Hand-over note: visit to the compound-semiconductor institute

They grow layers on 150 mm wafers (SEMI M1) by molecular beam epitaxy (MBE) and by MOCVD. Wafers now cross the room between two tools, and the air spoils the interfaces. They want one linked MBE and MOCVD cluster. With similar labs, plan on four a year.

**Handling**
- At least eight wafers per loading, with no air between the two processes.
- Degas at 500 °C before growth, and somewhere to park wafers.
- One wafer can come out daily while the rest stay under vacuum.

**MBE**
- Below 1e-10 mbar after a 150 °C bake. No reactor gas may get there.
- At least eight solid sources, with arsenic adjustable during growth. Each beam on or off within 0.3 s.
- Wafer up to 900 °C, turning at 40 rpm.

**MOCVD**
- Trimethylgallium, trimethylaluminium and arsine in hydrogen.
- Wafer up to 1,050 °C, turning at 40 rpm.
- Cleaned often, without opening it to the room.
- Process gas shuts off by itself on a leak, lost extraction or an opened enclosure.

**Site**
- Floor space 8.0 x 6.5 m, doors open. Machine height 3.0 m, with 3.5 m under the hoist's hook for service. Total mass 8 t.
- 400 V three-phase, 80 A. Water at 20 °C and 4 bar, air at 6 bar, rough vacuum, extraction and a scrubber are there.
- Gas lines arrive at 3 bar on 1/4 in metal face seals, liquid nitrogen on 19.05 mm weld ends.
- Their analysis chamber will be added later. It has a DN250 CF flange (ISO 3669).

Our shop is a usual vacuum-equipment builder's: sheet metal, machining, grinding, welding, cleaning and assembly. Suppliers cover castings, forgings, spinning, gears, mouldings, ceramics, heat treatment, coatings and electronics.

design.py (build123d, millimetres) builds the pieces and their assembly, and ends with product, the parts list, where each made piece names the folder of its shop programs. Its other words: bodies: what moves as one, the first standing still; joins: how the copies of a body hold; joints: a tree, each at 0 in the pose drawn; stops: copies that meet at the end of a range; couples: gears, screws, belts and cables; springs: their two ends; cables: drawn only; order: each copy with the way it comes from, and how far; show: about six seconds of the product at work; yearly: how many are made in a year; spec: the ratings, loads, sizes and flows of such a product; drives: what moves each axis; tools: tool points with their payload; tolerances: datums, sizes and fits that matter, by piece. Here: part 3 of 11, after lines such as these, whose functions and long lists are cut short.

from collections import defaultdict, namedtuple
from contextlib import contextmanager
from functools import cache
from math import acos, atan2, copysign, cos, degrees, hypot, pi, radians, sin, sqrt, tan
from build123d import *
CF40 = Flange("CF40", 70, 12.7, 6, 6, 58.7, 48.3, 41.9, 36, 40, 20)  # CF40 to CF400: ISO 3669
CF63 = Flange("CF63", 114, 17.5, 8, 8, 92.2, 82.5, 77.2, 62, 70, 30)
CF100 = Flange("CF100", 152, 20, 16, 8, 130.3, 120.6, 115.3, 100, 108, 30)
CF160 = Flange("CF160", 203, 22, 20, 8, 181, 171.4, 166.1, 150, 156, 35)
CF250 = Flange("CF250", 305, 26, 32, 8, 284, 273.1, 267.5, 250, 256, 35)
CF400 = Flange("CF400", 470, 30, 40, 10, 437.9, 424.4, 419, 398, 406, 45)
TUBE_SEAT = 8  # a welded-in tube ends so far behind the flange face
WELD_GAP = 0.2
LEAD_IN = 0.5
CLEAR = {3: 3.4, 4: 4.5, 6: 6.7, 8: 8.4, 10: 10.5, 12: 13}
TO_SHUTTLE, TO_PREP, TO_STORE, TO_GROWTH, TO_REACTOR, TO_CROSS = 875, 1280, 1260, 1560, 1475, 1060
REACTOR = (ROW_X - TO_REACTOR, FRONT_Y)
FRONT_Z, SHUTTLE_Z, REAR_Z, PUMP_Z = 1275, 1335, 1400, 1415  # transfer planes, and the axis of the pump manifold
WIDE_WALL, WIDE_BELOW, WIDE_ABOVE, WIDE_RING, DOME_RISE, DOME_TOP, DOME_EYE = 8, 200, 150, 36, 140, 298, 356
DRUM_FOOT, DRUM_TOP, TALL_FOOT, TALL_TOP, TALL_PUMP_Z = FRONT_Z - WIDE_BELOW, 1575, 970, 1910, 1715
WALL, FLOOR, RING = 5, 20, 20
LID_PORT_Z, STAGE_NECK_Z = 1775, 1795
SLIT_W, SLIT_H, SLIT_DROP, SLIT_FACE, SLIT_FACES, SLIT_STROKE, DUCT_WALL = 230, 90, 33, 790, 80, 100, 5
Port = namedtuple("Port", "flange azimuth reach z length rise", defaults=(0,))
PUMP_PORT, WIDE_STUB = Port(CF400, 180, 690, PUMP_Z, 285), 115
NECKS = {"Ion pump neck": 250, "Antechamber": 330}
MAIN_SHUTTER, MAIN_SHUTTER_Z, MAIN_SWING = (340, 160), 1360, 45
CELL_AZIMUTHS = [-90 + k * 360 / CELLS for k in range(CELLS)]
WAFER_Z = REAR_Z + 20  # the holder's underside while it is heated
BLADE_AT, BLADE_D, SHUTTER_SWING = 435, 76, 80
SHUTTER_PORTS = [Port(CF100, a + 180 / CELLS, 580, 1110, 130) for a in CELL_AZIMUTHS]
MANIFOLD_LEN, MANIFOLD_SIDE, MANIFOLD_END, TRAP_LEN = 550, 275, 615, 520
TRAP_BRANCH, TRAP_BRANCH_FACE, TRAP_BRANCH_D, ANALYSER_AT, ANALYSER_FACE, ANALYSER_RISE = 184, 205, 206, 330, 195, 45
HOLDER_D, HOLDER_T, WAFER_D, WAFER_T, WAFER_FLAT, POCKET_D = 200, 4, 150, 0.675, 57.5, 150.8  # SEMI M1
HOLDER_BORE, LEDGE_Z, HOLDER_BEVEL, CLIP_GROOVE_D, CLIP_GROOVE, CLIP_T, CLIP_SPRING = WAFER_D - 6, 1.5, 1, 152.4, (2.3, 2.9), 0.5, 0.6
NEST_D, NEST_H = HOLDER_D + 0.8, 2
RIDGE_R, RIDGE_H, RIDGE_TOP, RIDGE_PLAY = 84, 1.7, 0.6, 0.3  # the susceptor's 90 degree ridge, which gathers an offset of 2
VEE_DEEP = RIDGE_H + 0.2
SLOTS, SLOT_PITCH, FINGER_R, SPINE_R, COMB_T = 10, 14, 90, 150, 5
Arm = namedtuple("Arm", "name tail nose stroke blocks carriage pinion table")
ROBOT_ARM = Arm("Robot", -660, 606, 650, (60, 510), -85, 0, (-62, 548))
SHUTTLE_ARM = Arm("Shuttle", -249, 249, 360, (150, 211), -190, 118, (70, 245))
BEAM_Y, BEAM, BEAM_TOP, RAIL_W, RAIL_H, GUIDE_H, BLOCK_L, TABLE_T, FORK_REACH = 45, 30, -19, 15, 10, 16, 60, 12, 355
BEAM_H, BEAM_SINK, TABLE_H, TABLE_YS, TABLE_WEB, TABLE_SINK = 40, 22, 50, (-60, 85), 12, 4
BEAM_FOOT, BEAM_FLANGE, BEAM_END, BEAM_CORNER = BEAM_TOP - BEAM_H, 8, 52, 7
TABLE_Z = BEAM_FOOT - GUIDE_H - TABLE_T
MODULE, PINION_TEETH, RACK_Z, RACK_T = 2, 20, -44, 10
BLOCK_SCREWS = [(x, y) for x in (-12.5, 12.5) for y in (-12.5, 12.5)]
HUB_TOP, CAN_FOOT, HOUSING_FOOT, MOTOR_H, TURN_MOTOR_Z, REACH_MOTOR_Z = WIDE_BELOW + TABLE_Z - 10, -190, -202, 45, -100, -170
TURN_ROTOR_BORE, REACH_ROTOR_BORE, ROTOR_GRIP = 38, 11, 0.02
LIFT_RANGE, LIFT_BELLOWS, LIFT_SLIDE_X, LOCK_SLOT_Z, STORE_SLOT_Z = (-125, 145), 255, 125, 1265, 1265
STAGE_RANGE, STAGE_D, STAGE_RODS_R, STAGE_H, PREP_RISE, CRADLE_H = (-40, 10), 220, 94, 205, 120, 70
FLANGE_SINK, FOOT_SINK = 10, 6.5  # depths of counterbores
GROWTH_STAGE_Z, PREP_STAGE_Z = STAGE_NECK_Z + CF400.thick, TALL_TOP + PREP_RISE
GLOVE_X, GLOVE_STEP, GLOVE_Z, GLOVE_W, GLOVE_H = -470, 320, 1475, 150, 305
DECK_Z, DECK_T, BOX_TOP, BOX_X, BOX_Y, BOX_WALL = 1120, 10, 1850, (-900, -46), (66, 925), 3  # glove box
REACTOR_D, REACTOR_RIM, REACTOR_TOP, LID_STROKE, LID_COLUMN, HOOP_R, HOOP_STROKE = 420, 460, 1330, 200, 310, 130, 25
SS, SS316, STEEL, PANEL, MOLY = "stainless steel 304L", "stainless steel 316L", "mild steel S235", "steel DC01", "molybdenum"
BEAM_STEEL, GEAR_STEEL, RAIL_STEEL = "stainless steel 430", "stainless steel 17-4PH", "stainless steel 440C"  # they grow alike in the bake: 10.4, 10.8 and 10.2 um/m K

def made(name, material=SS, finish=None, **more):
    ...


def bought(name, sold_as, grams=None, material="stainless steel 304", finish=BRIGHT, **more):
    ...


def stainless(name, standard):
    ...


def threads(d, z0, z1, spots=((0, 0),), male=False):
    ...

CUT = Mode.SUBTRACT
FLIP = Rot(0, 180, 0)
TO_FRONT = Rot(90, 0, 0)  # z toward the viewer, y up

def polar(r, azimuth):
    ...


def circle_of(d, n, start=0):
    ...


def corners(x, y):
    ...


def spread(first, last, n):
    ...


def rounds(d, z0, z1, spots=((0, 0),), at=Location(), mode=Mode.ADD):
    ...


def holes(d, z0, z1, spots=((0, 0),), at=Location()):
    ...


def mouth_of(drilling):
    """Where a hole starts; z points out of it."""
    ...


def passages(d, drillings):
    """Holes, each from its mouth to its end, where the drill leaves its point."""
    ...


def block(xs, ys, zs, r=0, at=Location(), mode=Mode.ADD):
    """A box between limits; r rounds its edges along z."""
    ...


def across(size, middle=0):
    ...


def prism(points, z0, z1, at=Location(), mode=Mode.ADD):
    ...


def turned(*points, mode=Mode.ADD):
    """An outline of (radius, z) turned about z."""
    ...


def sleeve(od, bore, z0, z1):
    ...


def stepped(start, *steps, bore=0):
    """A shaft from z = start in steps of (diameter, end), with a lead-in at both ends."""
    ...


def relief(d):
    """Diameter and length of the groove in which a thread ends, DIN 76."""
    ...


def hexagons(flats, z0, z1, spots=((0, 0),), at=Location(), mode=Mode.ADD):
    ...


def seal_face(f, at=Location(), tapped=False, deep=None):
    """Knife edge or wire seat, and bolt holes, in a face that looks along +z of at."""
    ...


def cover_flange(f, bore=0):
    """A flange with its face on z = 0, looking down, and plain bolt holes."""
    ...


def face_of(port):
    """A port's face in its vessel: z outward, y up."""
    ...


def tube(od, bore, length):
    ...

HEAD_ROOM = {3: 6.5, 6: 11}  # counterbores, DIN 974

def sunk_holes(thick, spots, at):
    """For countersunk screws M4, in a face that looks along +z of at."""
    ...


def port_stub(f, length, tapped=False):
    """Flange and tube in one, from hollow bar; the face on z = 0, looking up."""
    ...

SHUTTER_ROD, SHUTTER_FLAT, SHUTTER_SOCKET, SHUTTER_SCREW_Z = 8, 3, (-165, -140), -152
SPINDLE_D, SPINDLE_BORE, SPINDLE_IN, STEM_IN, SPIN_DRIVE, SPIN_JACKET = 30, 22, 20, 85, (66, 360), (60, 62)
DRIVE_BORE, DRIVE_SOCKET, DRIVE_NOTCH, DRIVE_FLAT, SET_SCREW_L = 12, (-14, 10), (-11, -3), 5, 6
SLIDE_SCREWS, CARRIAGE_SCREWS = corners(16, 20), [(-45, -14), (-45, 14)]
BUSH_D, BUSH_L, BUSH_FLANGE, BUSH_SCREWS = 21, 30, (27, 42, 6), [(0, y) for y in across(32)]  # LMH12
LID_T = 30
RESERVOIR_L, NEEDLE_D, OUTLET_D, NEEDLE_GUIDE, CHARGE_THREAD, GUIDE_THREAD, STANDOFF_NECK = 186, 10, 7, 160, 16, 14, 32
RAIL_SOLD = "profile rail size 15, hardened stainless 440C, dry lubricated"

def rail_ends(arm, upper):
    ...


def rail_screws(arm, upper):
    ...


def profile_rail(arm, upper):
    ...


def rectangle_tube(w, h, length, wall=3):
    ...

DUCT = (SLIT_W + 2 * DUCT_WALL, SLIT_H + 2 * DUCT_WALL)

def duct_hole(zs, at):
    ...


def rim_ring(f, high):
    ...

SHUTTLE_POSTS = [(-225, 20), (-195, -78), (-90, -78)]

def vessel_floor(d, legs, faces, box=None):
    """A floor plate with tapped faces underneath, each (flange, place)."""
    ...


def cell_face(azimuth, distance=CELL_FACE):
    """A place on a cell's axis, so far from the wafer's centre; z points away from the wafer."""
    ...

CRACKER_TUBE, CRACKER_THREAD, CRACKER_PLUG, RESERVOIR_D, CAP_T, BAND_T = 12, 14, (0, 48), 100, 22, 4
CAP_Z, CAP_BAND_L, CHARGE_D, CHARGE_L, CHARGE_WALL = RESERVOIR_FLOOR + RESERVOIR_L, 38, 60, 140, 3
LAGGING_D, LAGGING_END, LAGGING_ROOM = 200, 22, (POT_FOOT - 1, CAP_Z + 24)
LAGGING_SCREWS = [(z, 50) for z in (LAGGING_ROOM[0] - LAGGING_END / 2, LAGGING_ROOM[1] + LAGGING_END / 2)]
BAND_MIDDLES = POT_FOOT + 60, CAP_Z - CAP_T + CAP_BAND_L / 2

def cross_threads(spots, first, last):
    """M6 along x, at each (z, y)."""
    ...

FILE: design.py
@bought("Reservoir insulation", "insulating half shell 200 x 280 for 600 C, microporous silica sealed in stainless foil, with threaded inserts", 1500,
        threads=cross_threads([(z, -y) for z, y in LAGGING_SCREWS], 0, 14))
def make_reservoir_insulation():
    """Two shut round the band heater, on the pot's neck and the actuator's stand-off; their skin stays under 50 C."""
    (first, last), step, side = LAGGING_ROOM, CAP_Z - CAP_T - BAND_T - 1, Rot(0, -90, 0)
    with BuildPart() as shell:
        sleeve(LAGGING_D, STANDOFF_NECK, first - LAGGING_END, last + LAGGING_END)
        split(bisect_by=Plane.YZ)
        for d, zs in ((RESERVOIR_D, (first, step)), (CF63.od, (step, last))):
            holes(d + 10, *zs)
            block(across(40), across(CF63.od + 50), zs, mode=CUT)
        holes(10, *across(LAGGING_D), [(0, z) for z in BAND_MIDDLES], TO_FRONT)
        holes(CLEAR[6], -10, 0, LAGGING_SCREWS, side)
        holes(HEAD_ROOM[6], -LAGGING_D, -10, LAGGING_SCREWS, side)
        holes(6, -14, 0, [(z, -y) for z, y in LAGGING_SCREWS], side)
    return shell.part


@made("Cracker crucible", "graphite", "dark grey plastic")
def make_cracker_crucible():
    """It takes 220 cc of arsenic. Screwed on the needle's guide, it stands mouth up inside the heated length, and comes out so with the actuator."""
    with BuildPart() as cup:
        sleeve(CHARGE_D, CHARGE_THREAD, 0, CHARGE_L)
        holes(CHARGE_D - 2 * CHARGE_WALL, GUIDE_THREAD, CHARGE_L)
    return cup.part


@made("Cracker cap")
def make_cracker_cap():
    """The pot is charged through it; the needle's actuator seals on its knife edge."""
    return rim_ring(CF63, CAP_T)


def blade_plane():
    """A shutter blade in its port's frame: the origin on the shaft, x toward the beam, z toward the wafer. Also the arm's length."""
    beam = Plane(face_of(SHUTTER_PORTS[0]).inverse() * cell_face(CELL_AZIMUTHS[0], BLADE_AT))
    hub = Vector(0, 0, beam.origin.dot(beam.z_dir) / beam.z_dir.Z)
    return Plane(hub, beam.origin - hub, -beam.z_dir), (beam.origin - hub).length


def paddle(length, d, hub, thick):
    with BuildPart() as blade:
        rounds(d, 0, thick, [(length, 0)])
        rounds(hub, 0, thick)
        block((0, length), across(0.7 * hub), (0, thick))
    return blade.part


@made("Shutter blade", "tantalum")
def make_shutter_blade():
    return paddle(round(blade_plane()[1]), BLADE_D, 24, 1)


@made("Shutter shaft", "tantalum")
def make_shutter_shaft():
    """The flat for the set screw aims the blade at its cell; tantalum stays tough beside the weld."""
    plane, (mouth, end) = blade_plane()[0], SHUTTER_SOCKET
    with BuildPart() as shaft:
        stepped(plane.origin.Z - 10, (SHUTTER_ROD, end))
        split(bisect_by=plane, keep=Keep.BOTTOM)
        block(across(SHUTTER_ROD), (SHUTTER_FLAT, SHUTTER_ROD), (mouth + 5, end), mode=CUT)
    return shaft.part


MAIN_BLADE_D, MAIN_BLADE_T, MAIN_SHAFT_D, MAIN_FLATS, MAIN_TONGUE = 240, 3, DRIVE_BORE, 9, 2.7


@made("Main shutter blade", MOLY)
def make_main_shutter_blade():
    """Its eye fits the shaft's two flats."""
    with BuildPart() as blade:
        add(paddle(MAIN_SHUTTER[0], MAIN_BLADE_D, 80, MAIN_BLADE_T))
        holes(4, 0, MAIN_BLADE_T, [(MAIN_SHUTTER[0], 0)])
        block(across(MAIN_FLATS + 0.2), across(MAIN_SHAFT_D + 0.2), (0, MAIN_BLADE_T), 1.5, mode=CUT)
    return blade.part


@made("Main shutter shaft")
def make_main_shutter_shaft():
    """The drive's set screw stands in its notch, so that it can neither turn nor drop."""
    shoulder = MAIN_SHUTTER_Z + MAIN_BLADE_T - LID_PORT_Z
    end = shoulder - MAIN_TONGUE
    with BuildPart() as shaft:
        stepped(end, (MAIN_SHAFT_D, DRIVE_SOCKET[1]))
        block((DRIVE_FLAT, MAIN_SHAFT_D), across(MAIN_SHAFT_D), DRIVE_NOTCH, mode=CUT)
        for turn in (0, 180):
            block((MAIN_FLATS / 2, MAIN_SHAFT_D), across(MAIN_SHAFT_D), (end, shoulder), at=Rot(0, 0, turn), mode=CUT)
        holes(6, end, end + 19)
    return shaft.part


# ---------------------------------------------------------------- pump manifold and cold trap

CROSS_AT = TO_CROSS - PUMP_PORT.reach
TRAP_BRANCH_FLANGE = CF250._replace(bore=TRAP_BRANCH_D - 6, tube=TRAP_BRANCH_D)


def branch(side, along, reach, rise=0):
    """The face of a level branch on a tube that runs along z: to the right (1) or left (-1), y up."""
    return Pos(side * reach, rise, along) * Rot(0, 90 * side, 0)


MANIFOLD_TOP = Pos(0, 355, CROSS_AT - 30) * Rot(-90, 0, 0)
MANIFOLD_FOOT = Pos(0, -290, CROSS_AT) * TO_FRONT
MANIFOLD_TAIL = Pos(0, -65, MANIFOLD_END + 15)


@made("Manifold tube")
def make_manifold_tube():
    with BuildPart() as manifold:
        sleeve(CF400.tube, CF400.bore, TUBE_SEAT, MANIFOLD_LEN)
        for side in (-1, 1):
            holes(CF250.tube + WELD_GAP, 0, -MANIFOLD_SIDE, at=branch(side, CROSS_AT, MANIFOLD_SIDE))
        for face in (MANIFOLD_TOP, MANIFOLD_FOOT):
            holes(CF160.tube + WELD_GAP, 0, -250, at=face)
    return manifold.part


@made("Manifold end")
def make_manifold_end():
    with BuildPart() as end:
        rounds(CF400.tube, 0, 15)
        holes(CF100.tube + WELD_GAP, 0, 15, [(0, MANIFOLD_TAIL.position.Y)])
    return end.part


@made("Trap tube")
def make_trap_tube():
    with BuildPart() as trap:
        sleeve(CF250.tube, CF250.bore, TUBE_SEAT, TRAP_LEN - 80)
        holes(TRAP_BRANCH_D + WELD_GAP, 0, -TRAP_BRANCH_FACE, at=branch(-1, TRAP_BRANCH, TRAP_BRANCH_FACE))
        holes(CF100.tube + WELD_GAP, 0, -ANALYSER_FACE, at=branch(1, ANALYSER_AT, ANALYSER_FACE, ANALYSER_RISE))
    return trap.part


@made("Trap end")
def make_trap_end():
    return tube(CF250.tube, CF100.tube + WELD_GAP, 10)


@made("Trap branch")
def make_trap_branch():
    return port_stub(TRAP_BRANCH_FLANGE, 140)


# ---------------------------------------------------------------- holders and telescopic arms

TABLE_SCREWS = [polar(28, a) for a in (0, 180, 270)]
HOUSING_SCREWS, MOTOR_LEADS_Z = circle_of(40, 3, 90), TURN_MOTOR_Z - 12
TURN_JOURNAL, REACH_JOURNAL = 40.01, 12.005  # k5
TURN_SEAT, REACH_SEAT = 68.02, 24.02  # G6: the outer rings slide in
TURN_JOURNAL_BAND, REACH_JOURNAL_BAND, TURN_SEAT_BAND = [-0.008, 0.003], [-0.004, 0.004], [-0.01, 0.009]  # the limits of 40 k5, 12 k5 and 68 G6 from these sizes, ISO 286
TURN_FREE, REACH_FREE = 39.95, 11.95  # where a bearing only passes
TURN_CLIP, REACH_CLIP = (37.5, 1.75, 47), (11.5, 1, 15.4)  # DIN 471: groove, thickness, outside
TURN_CLIP_Z, REACH_CLIP_Z = -CF160.thick, TURN_MOTOR_Z - 5  # under the lower bearings
PINION_L, PINION_BORE, FLAT_AT = 20, 12, 5
SHUTTLE_BEARING_Z = SHUTTLE_Z - DRUM_FOOT + TABLE_Z + 3  # in the middle of the table, from the drive's flange


def vee(z, high, play=0, mode=Mode.ADD):
    """The centring ridge, or its groove, from a face at z."""
    half = RIDGE_TOP / 2 + RIDGE_H + play
    turned((RIDGE_R - half, z), (RIDGE_R + half, z), (RIDGE_R + half - abs(high), z + high), (RIDGE_R - half + abs(high), z + high), mode=mode)


@made("Wafer holder", MOLY)
def make_wafer_holder():
    """It is used either way up; the bevels lead it into its nests, and turned over it centres by its groove on the susceptor."""
    with BuildPart() as holder:
        rounds(HOLDER_D, 0, HOLDER_T)
        chamfer(holder.edges().filter_by(GeomType.CIRCLE), HOLDER_BEVEL)
        holes(HOLDER_BORE, 0, HOLDER_T)
        holes(POCKET_D, LEDGE_Z, HOLDER_T)
        holes(CLIP_GROOVE_D, *CLIP_GROOVE)
        vee(HOLDER_T, -VEE_DEEP, RIDGE_PLAY, CUT)
    return holder.part


@made("Wafer clip", MOLY, flexible=True)
def make_wafer_clip():
    """A split ring, drawn at its free size and sprung into the holder's groove; it carries the wafer once the holder is turned over. Molybdenum takes up no hydrogen."""
    with BuildPart() as clip:
        sleeve(CLIP_GROOVE_D + CLIP_SPRING, HOLDER_BORE, 0, CLIP_T)
        block((-HOLDER_D, 0), across(12), (0, CLIP_T), mode=CUT)
    return clip.part


def holder_nest(deep=NEST_H):
    """Its floor is z = 0. With the holder's bevel it gathers an offset of 1.9."""
    turned((0, 0), (NEST_D / 2, 0), (NEST_D / 2, deep - LEAD_IN), (NEST_D / 2 + LEAD_IN, deep), (0, deep), mode=CUT)


@bought("Wafer", "gallium arsenide wafer 150 mm", 63, "gallium arsenide", "dark grey plastic", prop=True)
def make_wafer():
    flat = sqrt(WAFER_D**2 - WAFER_FLAT**2) / 2
    with BuildPart() as wafer:
        rounds(WAFER_D, 0, WAFER_T)
        block((-WAFER_D, -flat), across(WAFER_D), (0, WAFER_T), mode=CUT)
    return wafer.part


@made("Robot hub", SS316)
def make_robot_hub():
    """It hangs under the floor's face at z = 0, and its tower carries both turn bearings."""
    foot, seat = -CF160.thick, TURN_SEAT / 2
    with BuildPart() as hub:
        turned((seat, foot), (CF160.od / 2, foot), (CF160.od / 2, 0), (45, 0), (45, HUB_TOP),
               (seat, HUB_TOP), (seat, HUB_TOP - 15), (31, HUB_TOP - 15), (31, foot + 15), (seat, foot + 15))
        mouths = hub.edges().filter_by(GeomType.CIRCLE).filter_by(lambda edge: abs(edge.radius - seat) < 0.01).sort_by(Axis.Z)
        chamfer([mouths[0], mouths[-1]], LEAD_IN)
        seal_face(CF160)
        seal_face(CF100, Pos(0, 0, foot) * FLIP, tapped=True)
    return hub.part


@made("Motor can", SS316)
def make_motor_can():
    """The thin vacuum wall between rotors and stators."""
    end = -CAN_FOOT - CF160.thick
    with BuildPart() as can:
        cover_flange(CF100)
        rounds(71.6, CF100.thick, end)
        holes(70, 0, end - 16)
        holes(6, end - 12, end, HOUSING_SCREWS)
    return can.part


@made("Motor housing", "aluminium 6061-T6", "aluminium")
def make_motor_housing():
    with BuildPart() as housing:
        turned((0, HOUSING_FOOT), (70, HOUSING_FOOT), (70, TURN_MOTOR_Z + MOTOR_H), (62.53, TURN_MOTOR_Z + MOTOR_H),
               (62.53, REACH_MOTOR_Z), (35.85, REACH_MOTOR_Z), (35.85, CAN_FOOT), (0, CAN_FOOT))
        holes(CLEAR[6], HOUSING_FOOT, CAN_FOOT, HOUSING_SCREWS)
        holes(20, 0, 70, [(0, MOTOR_LEADS_Z)], TO_FRONT)
    return housing.part


@made("Turn shaft", SS316)
def make_turn_shaft():
    """It is relieved between the seats of its bearings and its rotor."""
    foot, top, groove = REACH_CLIP_Z, WIDE_BELOW + TABLE_Z, TURN_CLIP_Z - TURN_CLIP[1] - 0.25
    with BuildPart() as shaft:
        stepped(foot, (TURN_ROTOR_BORE + ROTOR_GRIP, TURN_MOTOR_Z + MOTOR_H), (TURN_FREE, groove), (TURN_CLIP[0], TURN_CLIP_Z), (TURN_JOURNAL, 0), (39.5, HUB_TOP - 20),
                (TURN_JOURNAL, HUB_TOP), (46, HUB_TOP + 1), (72, top), bore=21)
        for z in (foot, top - 6):
            holes(REACH_SEAT, z, z + 6)
        holes(6, HUB_TOP, top, TABLE_SCREWS)
    return shaft.part


def circlip(groove, thick, outside):
    with BuildPart() as clip:
        sleeve(outside, groove, -thick, 0)
        block((0, outside), across(groove / 8), (-thick, 0), mode=CUT)
    return clip.part


@bought("Turn circlip", "shaft circlip DIN 471 40 x 1.75, groove 37.5 x 1.85, stainless", 6, "stainless spring steel 301")
def make_turn_circlip():
    return circlip(*TURN_CLIP)


@bought("Reach circlip", "shaft circlip DIN 471 12 x 1, groove 11.5 x 1.1, stainless", 0.5, "stainless spring steel 301")
def make_reach_circlip():
    return circlip(*REACH_CLIP)


def pinion_shaft(foot, *steps):
    """The last step is the pinion's shoulder; its set screw bears on a flat."""
    top = steps[-1][1] + PINION_L
    with BuildPart() as shaft:
        stepped(foot, *steps, (PINION_BORE - 0.03, top))
        block(across(PINION_BORE), (-PINION_BORE, -FLAT_AT), (top - 10, top), mode=CUT)
    return shaft.part


REACH_STEPS = [(REACH_ROTOR_BORE + ROTOR_GRIP, REACH_MOTOR_Z + MOTOR_H), (REACH_FREE, REACH_CLIP_Z - REACH_CLIP[1] - 0.1), (REACH_CLIP[0], REACH_CLIP_Z),
               (REACH_JOURNAL, REACH_CLIP_Z + 7), (REACH_FREE, WIDE_BELOW + TABLE_Z - 7), (REACH_JOURNAL, WIDE_BELOW + TABLE_Z)]


@made("Reach shaft", SS316)
def make_reach_shaft():
    return pinion_shaft(REACH_MOTOR_Z, *REACH_STEPS, (15, WIDE_BELOW + RACK_Z))


SHUTTLE_STEPS = [(DRIVE_BORE - 0.03, SHUTTLE_BEARING_Z - 1), (REACH_JOURNAL, SHUTTLE_BEARING_Z + 6)]


@made("Shuttle shaft", SS316)
def make_shuttle_shaft():
    """A bearing in the table carries it just under the pinion."""
    with BuildPart() as shaft:
        add(pinion_shaft(-DRIVE_SOCKET[1], *SHUTTLE_STEPS, (15, SHUTTLE_Z - DRUM_FOOT + RACK_Z)))
        block(across(DRIVE_BORE), (-DRIVE_BORE, -DRIVE_FLAT), [-z for z in DRIVE_NOTCH], mode=CUT)
    return shaft.part


@made("Pinion", GEAR_STEEL, "steel")
def make_pinion():
    """Involute teeth, 20 degrees, with a gap toward +y. Like the racks it is hardened, and coated with hydrogenated carbon, which runs dry in vacuum."""
    pitch = MODULE * PINION_TEETH / 2
    base, root, tip = pitch * cos(radians(20)), pitch - 1.25 * MODULE, pitch + MODULE

    def flank(r, middle, side):
        roll = acos(base / max(r, base))
        return polar(r, middle + side * degrees((pi * MODULE / 2 - 0.1) / (2 * pitch) + tan(radians(20)) - radians(20) - tan(roll) + roll))

    step = 360 / PINION_TEETH
    with BuildPart() as pinion:
        with BuildSketch():
            with BuildLine():
                for middle in [90 + (k + 0.5) * step for k in range(PINION_TEETH)]:
                    for side in (-1, 1):
                        Line(flank(root, middle, side), flank(base, middle, side))
                        ThreePointArc(*[flank(r, middle, side) for r in (base, pitch + 0.3, tip)])
                    ThreePointArc(flank(tip, middle, -1), polar(tip, middle), flank(tip, middle, 1))
                    ThreePointArc(flank(root, middle, 1), polar(root, middle + step / 2), flank(root, middle + step, -1))
            make_face()
        extrude(amount=RACK_T)
        rounds(24, RACK_T, PINION_L)
        holes(PINION_BORE, 0, PINION_L)
        holes(5, 0, 12, [(0, PINION_L - 5)], TO_FRONT)
    return pinion.part


@stainless("Set screw M5x6", "ISO4026 M5x6")
def make_set_screw_m5x6():
    with BuildPart() as screw:
        rounds(5, -SET_SCREW_L, 0)
        hexagons(2.5, -2, 0, mode=CUT)
    return screw.part


def rack_ends(arm):
    return arm.tail, arm.pinion + 20


def rack_screws(arm):
    first, last = rack_ends(arm)
    return [(round(x), RACK_Z + RACK_T / 2) for x in spread(first + 75, last - 40, 3)]


def toothed_rack(arm):
    """Teeth toward -y; one stands in the pinion's gap when the arm is in."""
    first, last = rack_ends(arm)
    line, back, step, slope = MODULE * PINION_TEETH / 2, BEAM_Y - BEAM / 2, pi * MODULE, tan(radians(20))
    root, half = line + 1.25 * MODULE, step / 4 - 0.05
    teeth = [arm.pinion + k * step for k in range(-int((arm.pinion - first - 3) / step), 3)]
    outline = [(x + s * (half + (y - line) * slope), y) for x in teeth for s, y in ((-1, root), (-1, line - MODULE), (1, line - MODULE), (1, root))]
    with BuildPart() as rack:
        prism([(first, back), (first, root), *outline, (last, root), (last, back)], RACK_Z, RACK_Z + RACK_T)
        holes(3, -back, 6 - back, rack_screws(arm), TO_FRONT)
    return rack.part


@made("Robot rack", GEAR_STEEL, "blackened steel")
def make_robot_rack():
    return toothed_rack(ROBOT_ARM)


@made("Shuttle rack", GEAR_STEEL, "blackened steel")
def make_shuttle_rack():
    return toothed_rack(SHUTTLE_ARM)


def stop_pins(arm, upper):
    first, last = rail_ends(arm, upper)
    return [(first - 3, 0), (last + 3, 0)]


SHEAVE_Z = BEAM_TOP - 14


def sheaves(arm):
    return [(arm.tail + 22, SHEAVE_Z), (arm.nose - 18, SHEAVE_Z)]


def beam_channel(arm):
    return (arm.tail + BEAM_END, arm.nose - BEAM_END), (BEAM_FOOT + BEAM_FLANGE, BEAM_TOP - BEAM_FLANGE)


def arm_beam(arm):
    """A channel with solid ends; the rails' threads open into it, and the rack is screwed to its web."""
    outer, middle = BEAM_Y + BEAM / 2, Pos(0, BEAM_Y)
    with BuildPart() as beam:
        block((arm.tail, arm.nose), across(BEAM, BEAM_Y), (BEAM_FOOT, BEAM_TOP))
        block(*beam_channel(arm), (-outer, BEAM_SINK - outer), BEAM_CORNER, TO_FRONT, CUT)
        for upper, z, way in ((True, BEAM_TOP, -1), (False, BEAM_FOOT, 1)):
            holes(3, z, z + BEAM_H / 2 * way, rail_screws(arm, upper), middle)
            holes(5.98, BEAM_FOOT, BEAM_TOP, stop_pins(arm, upper), middle)  # through, so that no air is trapped
        holes(CLEAR[3], -outer, 0, rack_screws(arm), TO_FRONT)
        holes(5, -outer, 11 - outer, sheaves(arm), TO_FRONT)
    return beam.part


@made("Robot beam", BEAM_STEEL)
def make_robot_beam():
    return arm_beam(ROBOT_ARM)


@made("Shuttle beam", BEAM_STEEL)
def make_shuttle_beam():
    return arm_beam(SHUTTLE_ARM)


@bought("Rope sheave", "ball-bearing rope sheave 22, dry, on a sprung eccentric that keeps the rope at 40 N, with a stud M5", 20, threads=threads(5, 0, -8, male=True))
def make_rope_sheave():
    with BuildPart() as sheave:
        turned((0, -8), (2.5, -8), (2.5, 0), (5, 0), (5, 5), (11, 5), (11, 7), (9.5, 8), (11, 9), (11, 11), (0, 11))
    return sheave.part


ROPE_Y, ROPE_ZS, ROPE_POST_D, ROPE_HOLE = BEAM_Y + BEAM / 2 + 8, across(20, SHEAVE_Z), 10, 1.5  # both runs lie level with the sheaves' grooves


def rope_post(arm):
    return sum(arm.blocks) / 2, ROPE_Y

@made("Rope post", SS316)
def make_rope_post():
    level = ROPE_ZS[0] - TABLE_Z
    with BuildPart() as post:
        stepped(0, (8.03, TABLE_T), (ROPE_POST_D, level + 5))
        holes(ROPE_HOLE, *across(ROPE_POST_D), at=Pos(0, 0, level) * Rot(0, 90, 0))
    return post.part


@made("Rope anchor", SS316)
def make_rope_anchor():
    """It hangs under the fork; a nipple is swaged on the rope at each side of it, as at the post."""
    with BuildPart() as anchor:
        stepped(ROPE_ZS[1] - 4, (8, -3))
        holes(3, -14, -3)
        holes(ROPE_HOLE, -4, 4, at=Pos(0, 0, ROPE_ZS[1]) * Rot(0, 90, 0))
    return anchor.part


def table_holes(arm, screws, bore=26):
    runners = [(at + x, BEAM_Y + y) for at in arm.blocks for x, y in BLOCK_SCREWS]
    holes(bore, 0, TABLE_T, [(arm.pinion, 0)])
    holes(CLEAR[3], 0, TABLE_T, runners)
    holes(HEAD_ROOM[3], 0, TABLE_SINK, runners)
    holes(CLEAR[6], 0, TABLE_T, screws)
    holes(8, 0, TABLE_T, [rope_post(arm)])


@made("Robot table", "aluminium 6061-T6", "aluminium")
def make_robot_table():
    """A deep tray, open side down over the hub: its webs carry the arm when it is run out."""
    with BuildPart() as table:
        block(ROBOT_ARM.table, TABLE_YS, (TABLE_T - TABLE_H, TABLE_T))
        block(*[(first + TABLE_WEB, last - TABLE_WEB) for first, last in (ROBOT_ARM.table, TABLE_YS)], (TABLE_T - TABLE_H, 0), 11, mode=CUT)
        table_holes(ROBOT_ARM, TABLE_SCREWS)
    return table.part


@made("Shuttle table", SS316)
def make_shuttle_table():
    """It slides over the bearing of the pinion's shaft, which sets the mesh, and is then screwed down."""
    screws = [(-x, -y) for x, y in SHUTTLE_POSTS]
    with BuildPart() as table:
        block(SHUTTLE_ARM.table, (BEAM_Y - 25, TABLE_YS[1]), (0, TABLE_T), 6)
        block((SHUTTLE_ARM.table[0], max(x for x, y in screws) + 20), (-40, BEAM_Y), (0, TABLE_T), 6)
        table_holes(SHUTTLE_ARM, screws, REACH_SEAT)
    return table.part


@made("Shuttle post")
def make_shuttle_post():
    high = SHUTTLE_Z + TABLE_Z - DRUM_FOOT - FLOOR
    with BuildPart() as post:
        stepped(0, (16, high))
        holes(6, high - 14, high)
        holes(2, -8, 8, [(0, high - 12)], TO_FRONT)  # it vents the thread
    return post.part


TINES = [(-140, -40), (98, -40), (102, -22), (-60, -22), (-60, 22), (102, 22), (98, 40), (-140, 40)]


def fork_blade(outline, carriage):
    """The origin is under the holder's centre."""
    with BuildSketch(Plane.XY.offset(-3)) as plan:
        Polygon(*outline, align=None)
        fillet(plan.vertices(), 5)
    extrude(plan.sketch, 3 + NEST_H)
    holder_nest()
    holes(CLEAR[3], -3, NEST_H, BLOCK_SCREWS, Pos(*carriage))
    holes(HEAD_ROOM[3], 1, NEST_H, BLOCK_SCREWS, Pos(*carriage))


@made("Fork", MOLY)
def make_fork():
    root = -FORK_REACH
    with BuildPart() as fork:
        fork_blade([(root - 25, BEAM_Y - 20), (root + 40, BEAM_Y - 20), *TINES, (root + 40, ROPE_Y + 5), (root - 25, ROPE_Y + 5)], (root, BEAM_Y))
        holes(CLEAR[3], -3, NEST_H, [(root, ROPE_Y)])
    return fork.part


# The loading slide in the lock's door port: x toward the cassette from its axis
LOADING_STROKE, LOADING_BLOCK, KEEL_T, KEEL_FOOT = 260, -150, 15, (-400, -260)
LOADING_ARM = Arm("Loading", -453, -110, LOADING_STROKE, None, LOADING_BLOCK - LOADING_STROKE, None, None)
CATCH_D, CATCH_H = 10, 14
CATCH_X = rail_ends(LOADING_ARM, True)[0] - CATCH_D / 2


@made("Loading keel")
def make_loading_keel():
    """It stands on edge in the port's bore: y is up, from the port's axis."""
    tail, nose, foot = LOADING_ARM.tail, LOADING_ARM.nose, -sqrt(CF250.bore**2 - KEEL_T**2) / 2
    with BuildPart() as keel:
        prism([(tail, BEAM_TOP), (tail, BEAM_TOP - 20), (KEEL_FOOT[0], BEAM_TOP - 20), *[(x, foot) for x in KEEL_FOOT], (KEEL_FOOT[1] + 40, BEAM_TOP - 20),
               (nose, BEAM_TOP - 20), (nose, BEAM_TOP)], *across(KEEL_T))
        holes(3, -BEAM_TOP, 9 - BEAM_TOP, rail_screws(LOADING_ARM, True), TO_FRONT)
        holes(5.98, -BEAM_TOP, 20 - BEAM_TOP, stop_pins(LOADING_ARM, True)[1:], TO_FRONT)
        holes(5, -BEAM_TOP, 20 - BEAM_TOP, [(CATCH_X, 0)], TO_FRONT)
    return keel.part


@bought("Loading rail", RAIL_SOLD, 340, RAIL_STEEL)
def make_loading_rail():
    return profile_rail(LOADING_ARM, True)


@bought("Slide catch", "canned magnetic catch of 8 N with a position switch, 24 V, for ultra-high vacuum and 200 C, on a stud M5", 9, threads=threads(5, 0, -8, male=True))
def make_slide_catch():
    """It keeps the slide drawn back; only then does its switch free the cassette's lift."""
    with BuildPart() as catch:
        stepped(-8, (5, 0), (CATCH_D, CATCH_H))
    return catch.part


@made("Loading fork")
def make_loading_fork():
    """A finger in its tail pushes it to the stop, where the cassette lifts the holder off."""
    tail = LOADING_BLOCK - 40
    with BuildPart() as fork:
        fork_blade([(tail, -22), *TINES, (tail, 22)], (LOADING_BLOCK, 0))
        holes(18, -3, NEST_H, [(tail + 14, 0)])
    return fork.part


# ---------------------------------------------------------------- cassettes and their lifts

CASSETTE_DROP, COMB_TOP = 14, (SLOTS - 1) * SLOT_PITCH + 8  # from the first slot down to the base, and up to the combs' ends


def finger(z):
    """A ledge with a step that centres the holder, as points of (radius, height)."""
    step, top = NEST_D / 2, z + NEST_H
    return [(SPINE_R, z - 3), (FINGER_R, z - 3), (FINGER_R, z), (step, z), (step + LEAD_IN, top), (SPINE_R, top)]


@made("Cassette comb")
def make_cassette_comb():
    with BuildPart() as comb:
        prism([(SPINE_R, -CASSETTE_DROP), *[p for k in range(SLOTS) for p in finger(k * SLOT_PITCH)], (SPINE_R, COMB_TOP),
               (SPINE_R + 14, COMB_TOP), (SPINE_R + 14, -CASSETTE_DROP)], -COMB_T / 2, COMB_T / 2)
    return comb.part


@made("Cassette base")
def make_cassette_base():
    with BuildPart() as base:
        rounds(90, 0, 6)
        for turn in (45, 135):
            block(across(2 * SPINE_R + 32), across(24), (0, 6), 4, Rot(0, 0, turn))
        holes(CLEAR[3], 0, 6, circle_of(13, 2))
    return base.part


@made("Lift flange")
def make_lift_flange():
    """The face on z = 0, looking up; an ear carries the slide."""
    with BuildPart() as flange:
        rounds(CF100.od, -CF100.thick, 0)
        block((0, LIFT_SLIDE_X + 28), across(64), (-CF100.thick, 0), 6)
        seal_face(CF100)
        holes(24, -CF100.thick, 0)
        holes(CLEAR[6], -CF100.thick, 0, SLIDE_SCREWS, Pos(LIFT_SLIDE_X, 0))
        holes(HEAD_ROOM[6], -FLANGE_SINK, 0, SLIDE_SCREWS, Pos(LIFT_SLIDE_X, 0))
    return flange.part


@made("Lift bellows", SS316)
def make_lift_bellows():
    return tube(59, 39, LIFT_BELLOWS)


@made("Lift foot")
def make_lift_foot():
    with BuildPart() as foot:
        rounds(66, 0, 16)
        block((0, LIFT_SLIDE_X - 30), across(50), (0, 16), 5)
        holes(20 + WELD_GAP, 8, 16)
        holes(CLEAR[6], 0, 16, CARRIAGE_SCREWS, Pos(LIFT_SLIDE_X, 0))
        holes(HEAD_ROOM[6], 16 - FOOT_SINK, 16, CARRIAGE_SCREWS, Pos(LIFT_SLIDE_X, 0))
    return foot.part


def lift_rod(slot_z, floor_z):
    length = slot_z - CASSETTE_DROP - 6 - floor_z + CF100.thick + LIFT_BELLOWS + 8
    with BuildPart() as rod:
        stepped(0, (20, length))
        holes(3, length - 9, length, circle_of(13, 2))
    return rod.part


@made("Lock lift rod")
def make_lock_lift_rod():
    return lift_rod(LOCK_SLOT_Z, DRUM_FOOT)


@made("Storage lift rod")
def make_storage_lift_rod():
    return lift_rod(STORE_SLOT_Z, TALL_FOOT)


# The turnover rides on the storage cassette. It brings the grown face from below, for the MBE, to the top, for the MOCVD, and back.
TURNOVER_SOLD = "rotary gripper for ultra-high vacuum, 24 V: geared stepper wrist of 2 N m with encoder, self-locking stepper finger of 30 N, stroke 10, bakes at 200 C"
TURNOVER_X, TURNOVER_RISE, TURNOVER_PLATE, TONGUE_W, TONGUE_BEND, TURNOVER_SCREWS = 205, 252, 8, 60, 16, corners(22, 22)  # the wrist's foot from the chamber's axis, and its axis over the first slot
GRIP_STROKE, GRIP_BODY, GRIP_TIP, GRIP_W, GRIP_OUT, JAW_FLOOR, JAW_RIM = 10, (46, 66), 88, 50, 13, 2.5, 1.5
GRIP_IN, GRIP_SCREWS = HOLDER_T / 2 + JAW_FLOOR, [(x, 77) for x in across(30)]
JAW_SCREWS = [(TURNOVER_X - z, x) for x, z in GRIP_SCREWS]


@made("Turnover bridge")
def make_turnover_bridge():
    """It lies on two combs; its tongue is bent up to carry the gripper."""
    thick, axis, root = TURNOVER_PLATE, TURNOVER_RISE - COMB_TOP, TURNOVER_X - 40
    back, top = TURNOVER_X + thick, axis + TONGUE_W / 2
    with BuildPart() as bridge:
        with BuildSketch(Plane.XZ) as side:
            Polygon((root, 0), (back, 0), (back, top), (TURNOVER_X, top), (TURNOVER_X, thick), (root, thick), align=None)
            for corner, radius in (((back, 0), TONGUE_BEND + thick), ((TURNOVER_X, thick), TONGUE_BEND)):
                fillet(side.vertices().sort_by_distance(corner)[0], radius)
        extrude(amount=TONGUE_W / 2, both=True)
        prism([(104, -120), (120, -120), *[(root, y) for y in across(TONGUE_W)], (120, 120), (104, 120)], 0, thick)
        holes(4, 0, thick, TURNOVER_SCREWS, Pos(TURNOVER_X, 0, axis) * Rot(0, 90, 0))
    return bridge.part


@bought("Turnover case", TURNOVER_SOLD, 550, threads=threads(4, 0, -6, TURNOVER_SCREWS, male=True))
def make_turnover_case():
    with BuildPart() as case:
        block(across(56), across(56), (0, 5), 4)
        rounds(44, 5, GRIP_BODY[0] - 1)
        captive_screws(4, TURNOVER_SCREWS, 5)
        holes(30.1, 19.9, 35.1)
        holes(20.1, 35, GRIP_BODY[0])
    return case.part


def grip_finger(side):
    block(across(GRIP_W), (side * GRIP_IN, side * GRIP_OUT), (GRIP_BODY[1] + 0.1 * side, GRIP_TIP))
    holes(CLEAR[3], -GRIP_OUT, GRIP_OUT, GRIP_SCREWS, TO_FRONT)


@bought("Turnover wrist", TURNOVER_SOLD, 400)
def make_turnover_wrist():
    run = (GRIP_IN - 0.5, GRIP_OUT + GRIP_STROKE)
    with BuildPart() as wrist:
        rounds(30, 20, 35)
        rounds(20, 35, GRIP_BODY[0])
        block(across(GRIP_W), (-GRIP_OUT, run[1] + 5), GRIP_BODY)
        grip_finger(-1)
        block(across(30.1), run, (49.95, 60.05), mode=CUT)
        block(across(16.1), run, (60, GRIP_BODY[1]), mode=CUT)
    return wrist.part


@bought("Turnover finger", TURNOVER_SOLD, 100)
def make_turnover_finger():
    with BuildPart() as slide:
        block(across(30), (GRIP_IN, GRIP_OUT), (50, 60))
        block(across(16), (GRIP_IN, GRIP_OUT), (60, GRIP_BODY[1] + 1))
        grip_finger(1)
    return slide.part


@made("Turnover jaw")
def make_turnover_jaw():
    """Two of them shut on the holder's rim; the fork passes through the slot, from -x."""
    zs = (-JAW_FLOOR, JAW_RIM)
    with BuildPart() as jaw:
        rounds(HOLDER_D + 24, *zs)
        block((60, TURNOVER_X - GRIP_BODY[1] - 0.5), across(130), zs, 10)
        holes(2 * FINGER_R, *zs)
        holder_nest(JAW_RIM)
        block((-HOLDER_D, 110), across(90), zs, 6, mode=CUT)
        holes(3, *zs, JAW_SCREWS)
    return jaw.part


# ---------------------------------------------------------------- heated stages

JACKS_AT = (165, -15)  # opposite each other, so that vacuum and weight put no moment on the rods
STAGE_RODS, JACK_SPOTS = circle_of(2 * STAGE_RODS_R, 3, 75), [polar(STAGE_RODS_R, a) for a in JACKS_AT]
BUSH_ROOM, BUSH_TAP, BUSH_SEATS = BUSH_D + 1, 8, [Pos(x, y) * Rot(0, 0, degrees(atan2(y, x))) for x, y in STAGE_RODS]


@made("Stage base", threads=threads(10, CF100.thick, 0, JACK_SPOTS))
def make_stage_base():
    with BuildPart() as base:
        sleeve(STAGE_D, 51, 0, CF100.thick)
        seal_face(CF100, FLIP)
        holes(11.97, 0, CF100.thick, STAGE_RODS)
        holes(10, 0, CF100.thick, JACK_SPOTS)
    return base.part


@made("Stage bellows", SS316)
def make_stage_bellows():
    return tube(76, 51, STAGE_H - 40)


@made("Stage riser")
def make_stage_riser():
    return tube(76, 66, PREP_RISE)


@made("Jack post", threads=threads(10, -16, -relief(10)[1], male=True))
def make_jack_post():
    neck, long = relief(10)
    with BuildPart() as post:
        stepped(-16, (10, -long), (neck, 0), (24, PREP_RISE))
        holes(10, PREP_RISE - 20, PREP_RISE)
        holes(6, -12, 12, [(0, PREP_RISE / 2)], TO_FRONT)  # for a tommy bar
    return post.part


@made("Stage carriage")
def make_stage_carriage():
    with BuildPart() as carriage:
        sleeve(STAGE_D, 51, -20, 0)
        seal_face(CF63, tapped=True)
        holes(BUSH_ROOM, -20, 0, STAGE_RODS)
        for at in BUSH_SEATS:
            holes(4, -BUSH_TAP, 0, BUSH_SCREWS, at)
        holes(CLEAR[6], -20, 0, JACK_SPOTS)
        holes(HEAD_ROOM[6], -FLANGE_SINK, 0, JACK_SPOTS)
    return carriage.part


def spindle_drop(base_z):
    return base_z + STAGE_H - WAFER_Z - CRADLE_H


def hanging_tube(od, bore, top, drop):
    with BuildPart() as piece:
        stepped(-drop, (od, top), bore=bore)
    return piece.part


SPIDER_T, SPINDLE_NUT, SPINDLE_TAIL, TAIL_THREAD = 4, (41, 6), 7, 20
HEATER_GAP, HEATER_H, HEATER_SKIRT = 36, 24, 6  # the heater's face above the holder, its height, and its skirt below that face, which leaves room for the fork


def spindle_threads(base_z):
    end = -spindle_drop(base_z) - SPINDLE_TAIL
    return threads(SPINDLE_D, 0, SPINDLE_IN, male=True) + threads(SPINDLE_D, end, end + TAIL_THREAD, male=True)


def stem_threads(base_z):
    end = -spindle_drop(base_z) - CRADLE_H + HEATER_GAP + 8
    return threads(16, 60, STEM_IN, male=True) + threads(16, end, end + HEATER_H - 8, male=True)


def heater_stem(base_z):
    return hanging_tube(16, 10, STEM_IN, spindle_drop(base_z) + CRADLE_H - HEATER_GAP - 8)


@made("Growth spindle", MOLY, threads=spindle_threads(GROWTH_STAGE_Z))
def make_growth_spindle():
    return hanging_tube(SPINDLE_D, SPINDLE_BORE, SPINDLE_IN, spindle_drop(GROWTH_STAGE_Z) + SPINDLE_TAIL)


@made("Preparation spindle", MOLY, threads=spindle_threads(PREP_STAGE_Z))
def make_preparation_spindle():
    return hanging_tube(SPINDLE_D, SPINDLE_BORE, SPINDLE_IN, spindle_drop(PREP_STAGE_Z) + SPINDLE_TAIL)


@bought("Spindle nut", "molybdenum thin nut M30x1.5", 48, MOLY, "steel", threads=threads(SPINDLE_D, 0, SPINDLE_NUT[1]))
def make_spindle_nut():
    flats, high = SPINDLE_NUT
    with BuildPart() as nut:
        hexagons(flats, 0, high)
        holes(SPINDLE_D, 0, high)
    return nut.part


@made("Growth heater stem", MOLY, threads=stem_threads(GROWTH_STAGE_Z))
def make_growth_heater_stem():
    return heater_stem(GROWTH_STAGE_Z)


@made("Preparation heater stem", MOLY, threads=stem_threads(PREP_STAGE_Z))
def make_preparation_heater_stem():
    return heater_stem(PREP_STAGE_Z)


CRADLE_POST_R, CRADLE_FLOOR = 140, 2  # the diffraction beam passes 1.2 under the floor
CRADLE_POSTS, CRADLE_UNDERSIDE = circle_of(2 * CRADLE_POST_R, 3, 60), Pos(0, 0, -CRADLE_FLOOR) * Rot(180, 0, 0)


@made("Cradle spider", MOLY)
def make_cradle_spider():
    with BuildPart() as spider:
        rounds(90, 0, SPIDER_T)
        for turn in (60, 180, 300):
            block((0, CRADLE_POST_R + 10), across(24), (0, SPIDER_T), 4, Rot(0, 0, turn))
        holes(SPINDLE_D + 0.3, 0, SPIDER_T)
        sunk_holes(SPIDER_T, CRADLE_POSTS, Pos(0, 0, SPIDER_T))
    return spider.part


@made("Cradle post", MOLY)
def make_cradle_post():
    with BuildPart() as post:
        stepped(NEST_H, (10, CRADLE_H))
        for z in (NEST_H, CRADLE_H - 12):
            holes(4, z, z + 12)
    return post.part


@made("Cradle ring", MOLY)
def make_cradle_ring():
    """The holder lies in its recess; the fork passes through the slot, from +x."""
    with BuildPart() as ring:
        sleeve(2 * CRADLE_POST_R + 20, 2 * FINGER_R, -CRADLE_FLOOR, NEST_H)
        holder_nest()
        sunk_holes(CRADLE_FLOOR + NEST_H, CRADLE_POSTS, CRADLE_UNDERSIDE)
        block((-112, 2 * CRADLE_POST_R), across(90), (-CRADLE_FLOOR, NEST_H), 6, mode=CUT)
    return ring.part


@bought("Stage heater", "boron nitride and graphite heater 170 in a skirted tantalum shield pack, centre and edge zones with thermocouples, each 220 V 3.3 kW", 900, "graphite", "dark grey plastic",
        threads=threads(16, HEATER_H, 8))
def make_stage_heater():
    with BuildPart() as heater:
        rounds(170, 0, 4)
        rounds(30, 4, HEATER_H)
        for z in (9, 14, 19):
            rounds(180, z, z + 1)
        sleeve(180, 176, -HEATER_SKIRT, 10)
        holes(16, 8, HEATER_H)
    return heater.part


# ---------------------------------------------------------------- MOCVD reactor and glove box

REACTOR_WALL, SUSCEPTOR_Z, SUSCEPTOR_T, SUSCEPTOR_BOSS = 10, FRONT_Z - 12, 20, (HOLDER_BORE - 3, RIDGE_H)
POT_H, POT_JACKET, POT_JACKET_T = REACTOR_TOP - DECK_Z - 2 * FLOOR, 456, 3
POT_OUTLET = Port(None, 55, POT_JACKET / 2, REACTOR_TOP - FLOOR - 20, POT_JACKET_T)
REACTOR_SLIT = Port(None, 0, TO_REACTOR - SLIT_FACE - SLIT_FACES, FRONT_Z - SLIT_DROP, 448)
EXHAUST_PORT, RELIEF_PORT, TRIP_PORT, RELIEF_L, TRIP_L = (-60, -120), (-110, 85), (26, -98), 130, 90
REACTOR_FACES = [(CF63, (0, 0)), (CF40, (-HOOP_R, 0)), (CF40, EXHAUST_PORT), (CF40, RELIEF_PORT), (CF40, TRIP_PORT)]
HEATER_ZONES, HEATER_COMMON, HEATER_SECTOR, HEATER_PROPS = 3, 180, 30, [polar(77, -60), polar(56, -25)]  # the common terminal's azimuth, and the step to each zone's
HEATER_POSTS = [polar(77, HEATER_COMMON - k * HEATER_SECTOR) for k in range(HEATER_ZONES + 1)]
HEATER_Z, POST_D, POST_TAIL, SHIELD_RISE = SUSCEPTOR_Z - SUSCEPTOR_T - 16, 12, 70, 80
SOCKET_L, SPINDLE_HEAD, SPINDLE_FLATS, SPINDLE_WAIST, SPINDLE_FOOT, PROBE_BORE, THROTTLE_L = 14, 14, 12, 10, 10, 8, 380
SPINDLE_TOP = SUSCEPTOR_Z - SUSCEPTOR_T + SOCKET_L - DECK_Z
WAIST_TOP, SOCKET = SPINDLE_TOP - SOCKET_L - 4, (SPINDLE_FLATS + 0.3, SPINDLE_HEAD + 0.3, 3.5)  # the coat takes half of the play
HOOP_Z, HOOP_T, HOOP_PINS = SUSCEPTOR_Z - 78, 4, circle_of(196, 3, 60)
HOOP_ROD_D, HOOP_SCREWS = 16, circle_of(9, 2)
ARM_SCREWS, SHOWER_SCREWS = [(x, y) for x in across(100) for y in (145, 200)], circle_of(250, 6, 15)
SHOWER_D, SHOWER_FACE, SHOWER_H, SHOWER_FLOOR, SHOWER_RING, SHOWER_STEP, LID_BOSS = 270, 232, 14, 4, 4, 18, 22
METAL_RINGS = [(k + 0.5) * SHOWER_STEP for k in range(6)]
GAS_RINGS = {30: METAL_RINGS, 0: [r + 2 * SHOWER_STEP / 3 for r in METAL_RINGS]}
WATER_RINGS = dict.fromkeys((150, -30), [r + SHOWER_STEP / 3 for r in METAL_RINGS])  # each gallery's azimuth and rings: metal-organics, hydride; water in, out
SHOWER_RINGS = sorted({r for radii in (GAS_RINGS | WATER_RINGS).values() for r in radii})
JET, JET_SECTORS = 0.6, 4
SECTOR_JETS = (1, 4, 7, 10, 11, 14), (3, 4, 8, 10, 15, 12)  # in each ring of either gas, for even growth out to the wafer's edge
JET_RINGS = {2 * r: JET_SECTORS * n for radii, counts in zip(GAS_RINGS.values(), SECTOR_JETS) for r, n in zip(radii, counts)}
GALLERY, GALLERY_Z, WATER_Z = 6, LID_T / 2, 10
GALLERIES, LID_WATER = [[((*polar(REACTOR_RIM / 2, a), GALLERY_Z), (*polar(radii[0] - 4, a), GALLERY_Z)) for a, radii in rings.items()] for rings in (GAS_RINGS, WATER_RINGS)]
BASE_WATER = [((*polar(REACTOR_RIM / 2, a), WATER_Z), (165, y, WATER_Z)) for a, y in ((120, -22), (-100, -18))]
BASE_RISER = tuple((mouth_of(BASE_WATER[1]) * Pos(0, 0, -15)).position)[:2]  # up into the wall's jacket
BOX_W, BOX_H = BOX_X[1] - BOX_X[0], BOX_TOP - DECK_Z
BOX_MIDDLE = sum(BOX_X) / 2
GAS_TUBE, WATER_TUBE = 6.35, 9.53  # 1/4 and 3/8 in
WATER_SOCKET = (9.7, 10)  # across, deep: for the tube end of a hose
GAS_SOCKET, FITTING_NECK, FITTING_OUT = (6.5, 5), 12, 34  # for a welded-in line, plug or fitting, and how far the fitting's hexagon and tip stand out
FITTING_THREAD, FITTING_PITCH, FITTING_NOSE, FITTING_HEXAGON = 14.29, 1.411, 4.8, 15.7  # face seal 1/4 male, 9/16-18 UNF; its thread runs between these lengths from the tip
NUT_SIZE, NUT_MOUTH, NUT_NECK, NUT_TAIL = (19.05, 20.6), 12, (8.9, 9.5), 16  # face seal 1/4 female: flats and length; mouth, neck and weld end from the gasket
GLAND_D, GLAND_BORE, GLAND_COLLAR, GLAND_FLATS, GLAND_H = 16, 10, 32, 19, 24
RELIEF_AT, BOX_ANALYSER_AT, BOX_ANALYSER, STUB_H = (-450, 820), (-790, 820), (90, 60, 80), 56
RELIEF_TUBE = 44.5  # KF40
ANTE_TRAY, ANTE_STUB, ANGLE_VALVE = (300, 210, 3), 20, (40, 60, 130)  # the valve's side port: its reach and height; and its top
ANTE_TAPS = {name: Pos(0, 0, NECKS["Antechamber"] / 2) * Rot(0, 0, turn) * Rot(0, 90, 0) * Pos(0, 0, CF250.tube / 2) for name, turn in dict(refill=0, evacuate=180).items()}
ANTE_GAUGE = Pos(0, 190, NECKS["Antechamber"] / 2) * Rot(-90, 0, 0)
LID_MOUTHS = {name: Pos(*REACTOR, REACTOR_TOP) * mouth_of(bore) for name, bore in zip(("metal", "hydride", "cold", "lid"), GALLERIES + LID_WATER)}
POT_MOUTHS = dict(pot=Pos(*REACTOR, DECK_Z) * mouth_of(BASE_WATER[0]), warm=Pos(*REACTOR) * face_of(POT_OUTLET) * Pos(0, 0, GLAND_H))
ROOF_TUBES = dict({name: tuple(round(v) for v in (at * Pos(0, 0, 115)).position)[:2] for name, at in (LID_MOUTHS | POT_MOUTHS).items()}, purge=(-860, 300), buttons=(-878, 170))
HATCH_SCREWS = [(x, y) for x in spread(-390, 390, 11) for y in spread(-330, 330, 9) if abs(x) == 390 or abs(y) == 330]
HATCH_FRAME_T, HATCH_TAP = 15, 9
BOX_BACK = BOX_Y[1] + HATCH_FRAME_T
GLOVES = [GLOVE_X + k * GLOVE_STEP for k in (-1, 0, 1)]
COLLAR_END, GLOVE_WALL, CUFF_BAND = -BOX_Y[0] - 10, 2, 25
DECK_STATIONS = [(x - REACTOR[0], -260) for x in GLOVES[::2]]


def socket_ways(bore, socket, drillings):
    """Drillings that start in the flat floor of a socket, where the drill cannot walk."""
    d, deep = socket
    passages(bore, drillings)
    for drilling in drillings:
        holes(d, -deep, bore, at=mouth_of(drilling))


@bought("Hose fitting", "face seal fitting 1/4 male with a weld end 1/4 in", 28, SS316,
        threads=[{"male": True, "d": FITTING_THREAD, "pitch": FITTING_PITCH, "from": [0, 0, FITTING_OUT - FITTING_HEXAGON], "to": [0, 0, FITTING_OUT - FITTING_NOSE]}])
def make_hose_fitting():
    with BuildPart() as fitting:
        stepped(-GAS_SOCKET[1], (GAS_TUBE, FITTING_NECK), (FITTING_THREAD, FITTING_OUT - FITTING_NOSE), (12.2, FITTING_OUT - 0.4))
        hexagons(16, FITTING_NECK, FITTING_OUT - FITTING_HEXAGON)
        with Locations((0, 0, FITTING_OUT - 0.8)):
            Torus(3.9, 0.8)
        holes(GAS_BORE, -GAS_SOCKET[1], FITTING_OUT)
    return fitting.part


@bought("Union nut", "face seal nut 1/4 female with a short weld gland 1/4 in and a nickel gasket", 32, SS316,
        threads=[{"male": False, "d": FITTING_THREAD, "pitch": FITTING_PITCH, "from": [0, 0, -NUT_MOUTH], "to": [0, 0, 0]}])
def make_union_nut():
    """Its gasket bears on the fitting's bead at z = 0; the hose or the site's line is welded to its gland."""
    flats, long = NUT_SIZE
    with BuildPart() as nut:
        hexagons(flats, -NUT_MOUTH, long - NUT_MOUTH)
        stepped(0, NUT_NECK, (GAS_TUBE, NUT_TAIL))
        holes(FITTING_THREAD, -NUT_MOUTH, 0)
        holes(GAS_BORE, 0, NUT_TAIL)
    return nut.part


@made("Reactor base", SS316)
def make_reactor_base():
    with BuildPart() as base:
        add(vessel_floor(REACTOR_RIM, None, REACTOR_FACES))
        holes(POST_D + WELD_GAP, 0, FLOOR, HEATER_POSTS)
        socket_ways(GALLERY, WATER_SOCKET, BASE_WATER[:1])
        socket_ways(GALLERY, GAS_SOCKET, BASE_WATER[1:])
        holes(GALLERY - 0.5, WATER_Z, FLOOR, [BASE_RISER])
    return base.part


def pot_wall(od, wall):
    sleeve(od, od - 2 * wall, 0, POT_H)
    duct_hole((-REACTOR_SLIT.reach, 0), Pos(0, 0, -DECK_Z - FLOOR) * face_of(REACTOR_SLIT))


@made("Reactor shell", SS316)
def make_reactor_shell():
    with BuildPart() as shell:
        pot_wall(REACTOR_D, REACTOR_WALL)
    return shell.part


@made("Reactor jacket", SS316)
def make_reactor_jacket():
    """Water rises from the base between it and the shell, and leaves under the rim's seal."""
    with BuildPart() as jacket:
        pot_wall(POT_JACKET, POT_JACKET_T)
        holes(GLAND_D + WELD_GAP, -10, 1, at=Pos(0, 0, -DECK_Z - FLOOR) * face_of(POT_OUTLET))
    return jacket.part


@made("Reactor duct", SS316)
def make_reactor_duct():
    return rectangle_tube(*DUCT, REACTOR_SLIT.length - TUBE_SEAT, DUCT_WALL)


SEAL_R, SEAL_H = 215, 4
